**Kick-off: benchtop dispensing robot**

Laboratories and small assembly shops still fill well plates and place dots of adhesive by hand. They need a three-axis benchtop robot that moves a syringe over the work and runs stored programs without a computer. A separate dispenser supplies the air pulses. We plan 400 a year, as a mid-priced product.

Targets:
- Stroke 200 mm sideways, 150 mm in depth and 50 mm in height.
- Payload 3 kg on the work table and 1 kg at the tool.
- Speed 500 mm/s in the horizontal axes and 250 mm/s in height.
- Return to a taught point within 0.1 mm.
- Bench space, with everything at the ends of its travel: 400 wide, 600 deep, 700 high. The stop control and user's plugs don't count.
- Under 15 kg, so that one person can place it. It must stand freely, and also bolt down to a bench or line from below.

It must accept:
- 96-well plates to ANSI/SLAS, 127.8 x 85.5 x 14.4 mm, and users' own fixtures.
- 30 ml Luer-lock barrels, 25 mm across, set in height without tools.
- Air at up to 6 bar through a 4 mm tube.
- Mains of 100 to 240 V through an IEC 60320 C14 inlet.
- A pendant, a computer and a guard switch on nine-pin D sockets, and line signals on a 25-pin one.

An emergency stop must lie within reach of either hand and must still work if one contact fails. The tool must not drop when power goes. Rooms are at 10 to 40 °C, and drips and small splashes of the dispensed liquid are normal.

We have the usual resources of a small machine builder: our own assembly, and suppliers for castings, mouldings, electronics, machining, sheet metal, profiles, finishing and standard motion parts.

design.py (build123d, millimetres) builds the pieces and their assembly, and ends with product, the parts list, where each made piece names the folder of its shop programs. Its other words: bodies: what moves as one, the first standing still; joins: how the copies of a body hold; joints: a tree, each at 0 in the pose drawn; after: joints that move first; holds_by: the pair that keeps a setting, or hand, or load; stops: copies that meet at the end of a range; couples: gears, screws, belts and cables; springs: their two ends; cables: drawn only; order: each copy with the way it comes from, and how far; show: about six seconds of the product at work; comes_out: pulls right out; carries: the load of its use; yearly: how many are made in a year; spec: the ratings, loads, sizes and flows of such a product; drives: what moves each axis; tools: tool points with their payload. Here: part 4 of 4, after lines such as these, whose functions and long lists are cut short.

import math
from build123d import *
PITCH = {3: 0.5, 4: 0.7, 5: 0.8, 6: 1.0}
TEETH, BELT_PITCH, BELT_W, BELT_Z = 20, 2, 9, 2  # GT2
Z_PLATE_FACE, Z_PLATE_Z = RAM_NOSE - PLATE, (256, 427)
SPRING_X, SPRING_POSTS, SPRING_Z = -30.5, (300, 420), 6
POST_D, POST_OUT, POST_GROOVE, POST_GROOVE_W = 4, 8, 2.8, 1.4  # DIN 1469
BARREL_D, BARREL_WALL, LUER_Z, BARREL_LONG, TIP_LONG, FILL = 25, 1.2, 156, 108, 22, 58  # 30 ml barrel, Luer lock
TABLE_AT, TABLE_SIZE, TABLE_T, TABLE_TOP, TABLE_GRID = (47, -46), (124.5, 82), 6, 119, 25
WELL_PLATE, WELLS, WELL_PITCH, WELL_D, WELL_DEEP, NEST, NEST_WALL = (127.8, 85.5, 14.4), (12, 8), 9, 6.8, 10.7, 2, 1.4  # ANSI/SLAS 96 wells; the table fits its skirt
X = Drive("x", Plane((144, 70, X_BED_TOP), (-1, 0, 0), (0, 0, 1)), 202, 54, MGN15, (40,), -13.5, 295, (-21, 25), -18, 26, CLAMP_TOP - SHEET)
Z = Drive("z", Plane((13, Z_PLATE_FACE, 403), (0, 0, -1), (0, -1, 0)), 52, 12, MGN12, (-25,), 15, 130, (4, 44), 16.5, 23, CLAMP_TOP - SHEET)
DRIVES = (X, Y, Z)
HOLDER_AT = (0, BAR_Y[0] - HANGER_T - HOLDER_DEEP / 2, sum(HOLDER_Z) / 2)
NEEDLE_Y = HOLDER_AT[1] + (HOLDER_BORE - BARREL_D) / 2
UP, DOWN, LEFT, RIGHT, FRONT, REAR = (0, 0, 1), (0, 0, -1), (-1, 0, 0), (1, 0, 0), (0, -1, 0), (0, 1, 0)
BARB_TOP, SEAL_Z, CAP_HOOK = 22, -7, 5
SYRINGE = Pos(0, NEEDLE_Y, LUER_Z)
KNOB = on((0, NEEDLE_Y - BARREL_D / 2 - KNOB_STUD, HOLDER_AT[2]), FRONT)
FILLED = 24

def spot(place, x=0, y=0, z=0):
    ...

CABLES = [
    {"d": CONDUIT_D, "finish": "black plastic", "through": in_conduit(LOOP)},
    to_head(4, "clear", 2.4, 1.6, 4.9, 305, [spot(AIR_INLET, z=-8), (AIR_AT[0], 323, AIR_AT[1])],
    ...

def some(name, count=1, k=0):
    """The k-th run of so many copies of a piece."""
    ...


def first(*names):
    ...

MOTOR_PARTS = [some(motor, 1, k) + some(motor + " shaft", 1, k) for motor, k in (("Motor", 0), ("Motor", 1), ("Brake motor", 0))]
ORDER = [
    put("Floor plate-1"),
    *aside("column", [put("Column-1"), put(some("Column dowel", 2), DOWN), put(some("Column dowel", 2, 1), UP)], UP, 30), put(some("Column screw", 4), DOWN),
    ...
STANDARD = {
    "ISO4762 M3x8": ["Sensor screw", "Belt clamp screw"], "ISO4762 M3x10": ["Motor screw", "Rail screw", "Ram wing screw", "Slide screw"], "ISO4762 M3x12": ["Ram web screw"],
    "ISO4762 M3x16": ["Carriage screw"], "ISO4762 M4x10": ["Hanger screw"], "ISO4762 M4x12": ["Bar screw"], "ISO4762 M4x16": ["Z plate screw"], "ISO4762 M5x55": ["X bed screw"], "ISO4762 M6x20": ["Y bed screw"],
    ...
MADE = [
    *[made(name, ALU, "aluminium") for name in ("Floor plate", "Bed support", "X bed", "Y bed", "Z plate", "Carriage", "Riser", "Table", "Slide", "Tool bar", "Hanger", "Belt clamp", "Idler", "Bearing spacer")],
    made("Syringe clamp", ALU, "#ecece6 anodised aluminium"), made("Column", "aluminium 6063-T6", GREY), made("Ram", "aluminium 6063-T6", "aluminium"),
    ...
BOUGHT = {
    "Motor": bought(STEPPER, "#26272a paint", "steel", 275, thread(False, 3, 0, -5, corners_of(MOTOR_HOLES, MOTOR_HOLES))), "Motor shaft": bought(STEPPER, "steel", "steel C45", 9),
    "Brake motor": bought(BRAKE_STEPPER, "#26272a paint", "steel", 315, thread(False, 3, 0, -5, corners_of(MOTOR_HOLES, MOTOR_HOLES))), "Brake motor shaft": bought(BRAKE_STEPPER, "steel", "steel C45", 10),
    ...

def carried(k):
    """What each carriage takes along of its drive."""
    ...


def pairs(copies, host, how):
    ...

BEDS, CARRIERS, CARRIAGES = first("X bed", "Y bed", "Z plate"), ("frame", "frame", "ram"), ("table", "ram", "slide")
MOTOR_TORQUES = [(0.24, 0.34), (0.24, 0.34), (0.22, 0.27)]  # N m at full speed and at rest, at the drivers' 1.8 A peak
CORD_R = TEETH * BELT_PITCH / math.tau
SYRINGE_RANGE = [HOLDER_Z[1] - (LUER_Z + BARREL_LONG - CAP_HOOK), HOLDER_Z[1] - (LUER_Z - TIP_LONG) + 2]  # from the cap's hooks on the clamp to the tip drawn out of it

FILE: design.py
SYRINGE_RAISED = 38  # so set, the tip stays clear of the well plate through the whole Z stroke


def dispense(x, y):
    return [{"move": {"x": x, "y": y}, "seconds": 0.35}, {"move": {"z": -5}, "seconds": 0.25}, {"move": {"z": 6}, "seconds": 0.25}]


product = {
    "name": "Benchtop dispensing robot",
    "yearly": 400,
    "pieces": {**{name: piece for entry in MADE for name, piece in entry.items()}, **BOUGHT, **{name: {"bought": what} for what, names in STANDARD.items() for name in names}},
    "bodies": {
        "frame": [],
        "table": first("Carriage", "Riser", "Table", "Well plate") + some("X block", 2) + some("Carriage screw", 10) + some("Riser dowel", 2) + some("Table screw", 2) + some("Dose", FILLED) + carried(0),
        "ram": first("Ram", "Z plate", "Brake motor", "Z belt", "Z rail", "Spring", "Motor hood", "Elbow", "Head cover", "Head top", "Head cheek", "Grommet") + ["Spring post-2", "Conduit nut-2"] + carried(1)
               + some("Y block", 4) + some("Ram web screw", 8) + some("Ram wing screw", 8) + some("Belt clamp screw", 2) + some("Ram dowel", 2) + some("Z plate screw", 4) + some("Hood screw", 4) + some("Head screw", 4)
               + [copy for name, count in (("Motor screw", 4), ("Slider", 1), ("Slider screw", 1), ("Tension screw", 1), ("Idler pin", 1), ("Bearing inner ring", 2), ("Bearing spacer", 1), ("Idler clip", 1), ("Stop pin", 2), ("Home sensor", 1), ("Sensor screw", 2))
                  for copy in some(name, count, 2)] + some("Rail screw", sum(len(d.rail_screws) for d in DRIVES))[-len(Z.rail_screws):],
        "slide": first("Slide", "Slide shield", "Spring post", "Tool bar", "Hanger", "Syringe clamp") + carried(2)
                 + some("Z block", 2) + some("Slide screw", 8) + some("Belt clamp screw", 2, 1) + some("Shield screw", 4) + some("Bar dowel", 2) + some("Bar screw", 2) + some("Hanger screw", 2) + some("Syringe clamp screw", 4),
        "knob": first("Knob", "Knob stud"),
        "syringe": first("Barrel", "Tip", "Needle", "Fluid", "Piston", "Air cap", "Cap seal"),
        **{f"{d.name} rotor": MOTOR_PARTS[k][1:] + some("Pulley", 1, k) + some("Set screw", 2, k) for k, d in enumerate(DRIVES)},
        **{f"{d.name} idler": some("Idler", 1, k) + some("Bearing outer ring", 2, k) for k, d in enumerate(DRIVES)},
    },
    "joins": [
        *pairs(some("Column dowel", 4), "Column-1", "press"), *pairs(some("Ram dowel", 2), "Ram-1", "press"), *pairs(some("Bar dowel", 2) + ["Spring post-1"], "Slide-1", "press"),
        *pairs(some("Riser dowel", 2), "Riser-1", "press"), ["Spring post-2", "Z plate-1", "press"],
        *[join for k in (0, 1) for join in pairs(some("Support dowel", 2, k), f"Bed support-{k + 1}", "press") + pairs(some("Panel nut", 4, k), first("Connector panel", "Side panel")[k], "press")],
        *[join for k in range(3) for join in pairs(some("Stop pin", 2, k), BEDS[k], "press") + pairs(some("Bearing outer ring", 2, k), f"Idler-{k + 1}", "press")
          + pairs(some("Slider", 1, k), f"Idler pin-{k + 1}", "press") + pairs(some("Idler clip", 1, k), f"Idler pin-{k + 1}", "snap")],
        *pairs(some("Base nut", 4), "Base shell-1", "press"), *pairs(some("Standoff", 12), "Tray-1", "press"),  # clinched, like the studs, before coating; their faces and threads are masked
        *[[stud, sheet, "press"] for stud, sheet in zip(some("Earth stud", 5), first("Tray", "Tray", "Connector panel", "Side panel", "Rear cover"))], *pairs(some("Clip stud", 2), "Connector panel-1", "press"),
        *pairs(some("Push-on terminal", 4), "Mains switch-1", "press"), *pairs(some("Push-on terminal", 4, 1), "Line filter-1", "press"), *pairs(some("Angled terminal", 3), "Mains inlet-1", "press"),  # their springs grip the blades
        *pairs(first("Housing front", "Housing rear"), "Housing cover-1", "weld"), *pairs(first("Head top", "Head cheek"), "Head cover-1", "weld"), ["Head cheek-1", "Head top-1", "weld"],  # TIG, ground flush
        ["Weld stud-1", "Housing cover-1", "weld"],  # by capacitor discharge, before coating; its thread is masked
        *pairs(some("Thermal pad", 3), "Tray-1", "glue"),  # by their own adhesive face
        ["Window lip-1", "Housing front-1", "glue"], ["Bed lip-1", "Y bed-1", "glue"],
        *pairs(first("Program selector", "Mains switch", "Mains inlet", "Blanking cap"), "Connector panel-1", "snap"), ["Grommet-1", "Motor hood-1", "snap"], *pairs(some("Cable bush", 2), "Column-1", "snap"),
        ["Tip-1", "Barrel-1", "press"],  # a Luer lock: the barrel's collar screws the tip onto its cone
        ["Piston-1", "Barrel-1", "press"],  # a wiping fit: the air pushes the piston down behind the liquid
        ["Air cap-1", "Barrel-1", "snap"],  # a bayonet: a quarter turn brings its hooks under the flange
        ["Well plate-1", "Table-1", "rests"], *pairs(some("Dose", FILLED), "Well plate-1", "rests"),
    ],

    "joints": [
        *[{"name": d.name, "type": "slide", "on": carrier, "moves": carriage, "at": d.at(d.clamp, d.rails[0], 4), "axis": list(-d.plane.x_dir), "range": [d.out - d.travel, d.out],
           **({"after": {"syringe": SYRINGE_RAISED}} if d is Z else {})} for d, carrier, carriage in zip(DRIVES, CARRIERS, CARRIAGES)],
        {"name": "knob", "type": "screw", "on": "slide", "moves": "knob", "at": spot(KNOB), "axis": FRONT, "pitch": PITCH[5], "range": [0, 8 * 360], "comes_out": True, "holds_by": first("Knob stud", "Syringe clamp")},
        {"name": "syringe", "type": "slide", "on": "slide", "moves": "syringe", "at": spot(SYRINGE, z=HOLDER_AT[2] - LUER_Z), "axis": UP, "range": SYRINGE_RANGE, "comes_out": True,
         "after": {"knob": 90, "x": X.out}, "holds_by": first("Knob stud", "Barrel")},
        *[{"name": f"{d.name} {wheel}", "type": "hinge", "on": carrier, "moves": f"{d.name} {wheel}", "at": d.at(*at, BELT_Z + BELT_W / 2), "axis": list(d.plane.z_dir)}
          for d, carrier in zip(DRIVES, CARRIERS) for wheel, at in (("rotor", (0, 0)), ("idler", d.idler))],
    ],
    "stops": [{"joint": d.name, "at": at, "between": [bumper, pin]} for k, d in enumerate(DRIVES) for at, bumper, pin in zip((d.out, d.out - d.travel), some("Bumper", 2, k), some("Stop pin", 2, k))]
             + [{"joint": "syringe", "at": SYRINGE_RANGE[0], "between": first("Air cap", "Syringe clamp")}],
    "couples": [couple for k, d in enumerate(DRIVES) for couple in (
        {"follows": f"{d.name} rotor", "drive": d.name, "ratio": 360 / (TEETH * BELT_PITCH), "between": [f"Pulley-{k + 1}", f"Belt clamp-{k + 1}"], "belt": f"{d.name.upper()} belt-1"},
        {"follows": f"{d.name} idler", "drive": f"{d.name} rotor", "between": [f"Idler-{k + 1}", f"Pulley-{k + 1}"], "belt": f"{d.name.upper()} belt-1"})],
    # Steppers without encoder: "rated" is what they pull at full speed, "peak" at rest.
    # The controller ramps at 3 m/s2 at most: with both payloads and the ram out, that is 3.3 N m against the 7 N m that hold the rear feet down.
    "drives": [{"joint": d.name, "by": parts, "rated": round(1000 * running / CORD_R), "peak": int(1000 * standing / CORD_R), "speed": speed, **({"brake": True} if d is Z else {})}
               for d, parts, (running, standing), speed in zip(DRIVES, MOTOR_PARTS, MOTOR_TORQUES, (500, 500, 250))],
    "tools": [{"on": "Tool bar-1", "at": [0, NEEDLE_Y, LUER_Z - TIP_LONG], "payload_kg": 1}, {"on": "Table-1", "at": [*TABLE_AT, TABLE_TOP], "payload_kg": 3}],
    "carries": [{"on": ["Table-1"], "newtons": 30}],
    "springs": [{"copy": "Spring-1", "from": ["slide", [SPRING_X, Z_PLATE_FACE - SPRING_Z, SPRING_POSTS[0] + POST_D / 2]], "to": ["ram", [SPRING_X, Z_PLATE_FACE - SPRING_Z, SPRING_POSTS[1] - POST_D / 2]]}],
    "cables": CABLES,
    "order": ORDER,
    "show": [{"move": {"z": 10}, "seconds": 0.3}, {"move": {"x": 50, "y": 55}, "seconds": 0.7}, {"move": {"x": -140, "y": -70}, "seconds": 0.9}, {"move": {"z": -35}, "seconds": 0.4}, {"move": {"z": 6}, "seconds": 0.4},
             *[step for column, row in ((3, 0), (3, 2), (4, 2), (4, -3)) for step in dispense(2.5 - WELL_PITCH * column, WELL_PITCH * row)], {"move": {"x": 0, "y": 0, "z": 0}, "seconds": 0.4}],
    "spec": {"grams": 12000, "volts": 230, "watts": 150, "loads": [{"on": "Tool bar-1", "newtons": 10, "way": DOWN}],
             "flows": [{"of": "air", "bar": 6, "in": spot(SYRINGE, z=BARREL_LONG + BARB_TOP - 2), "out": spot(SYRINGE, z=FILL + 8), "bore": 1.5}]},
}
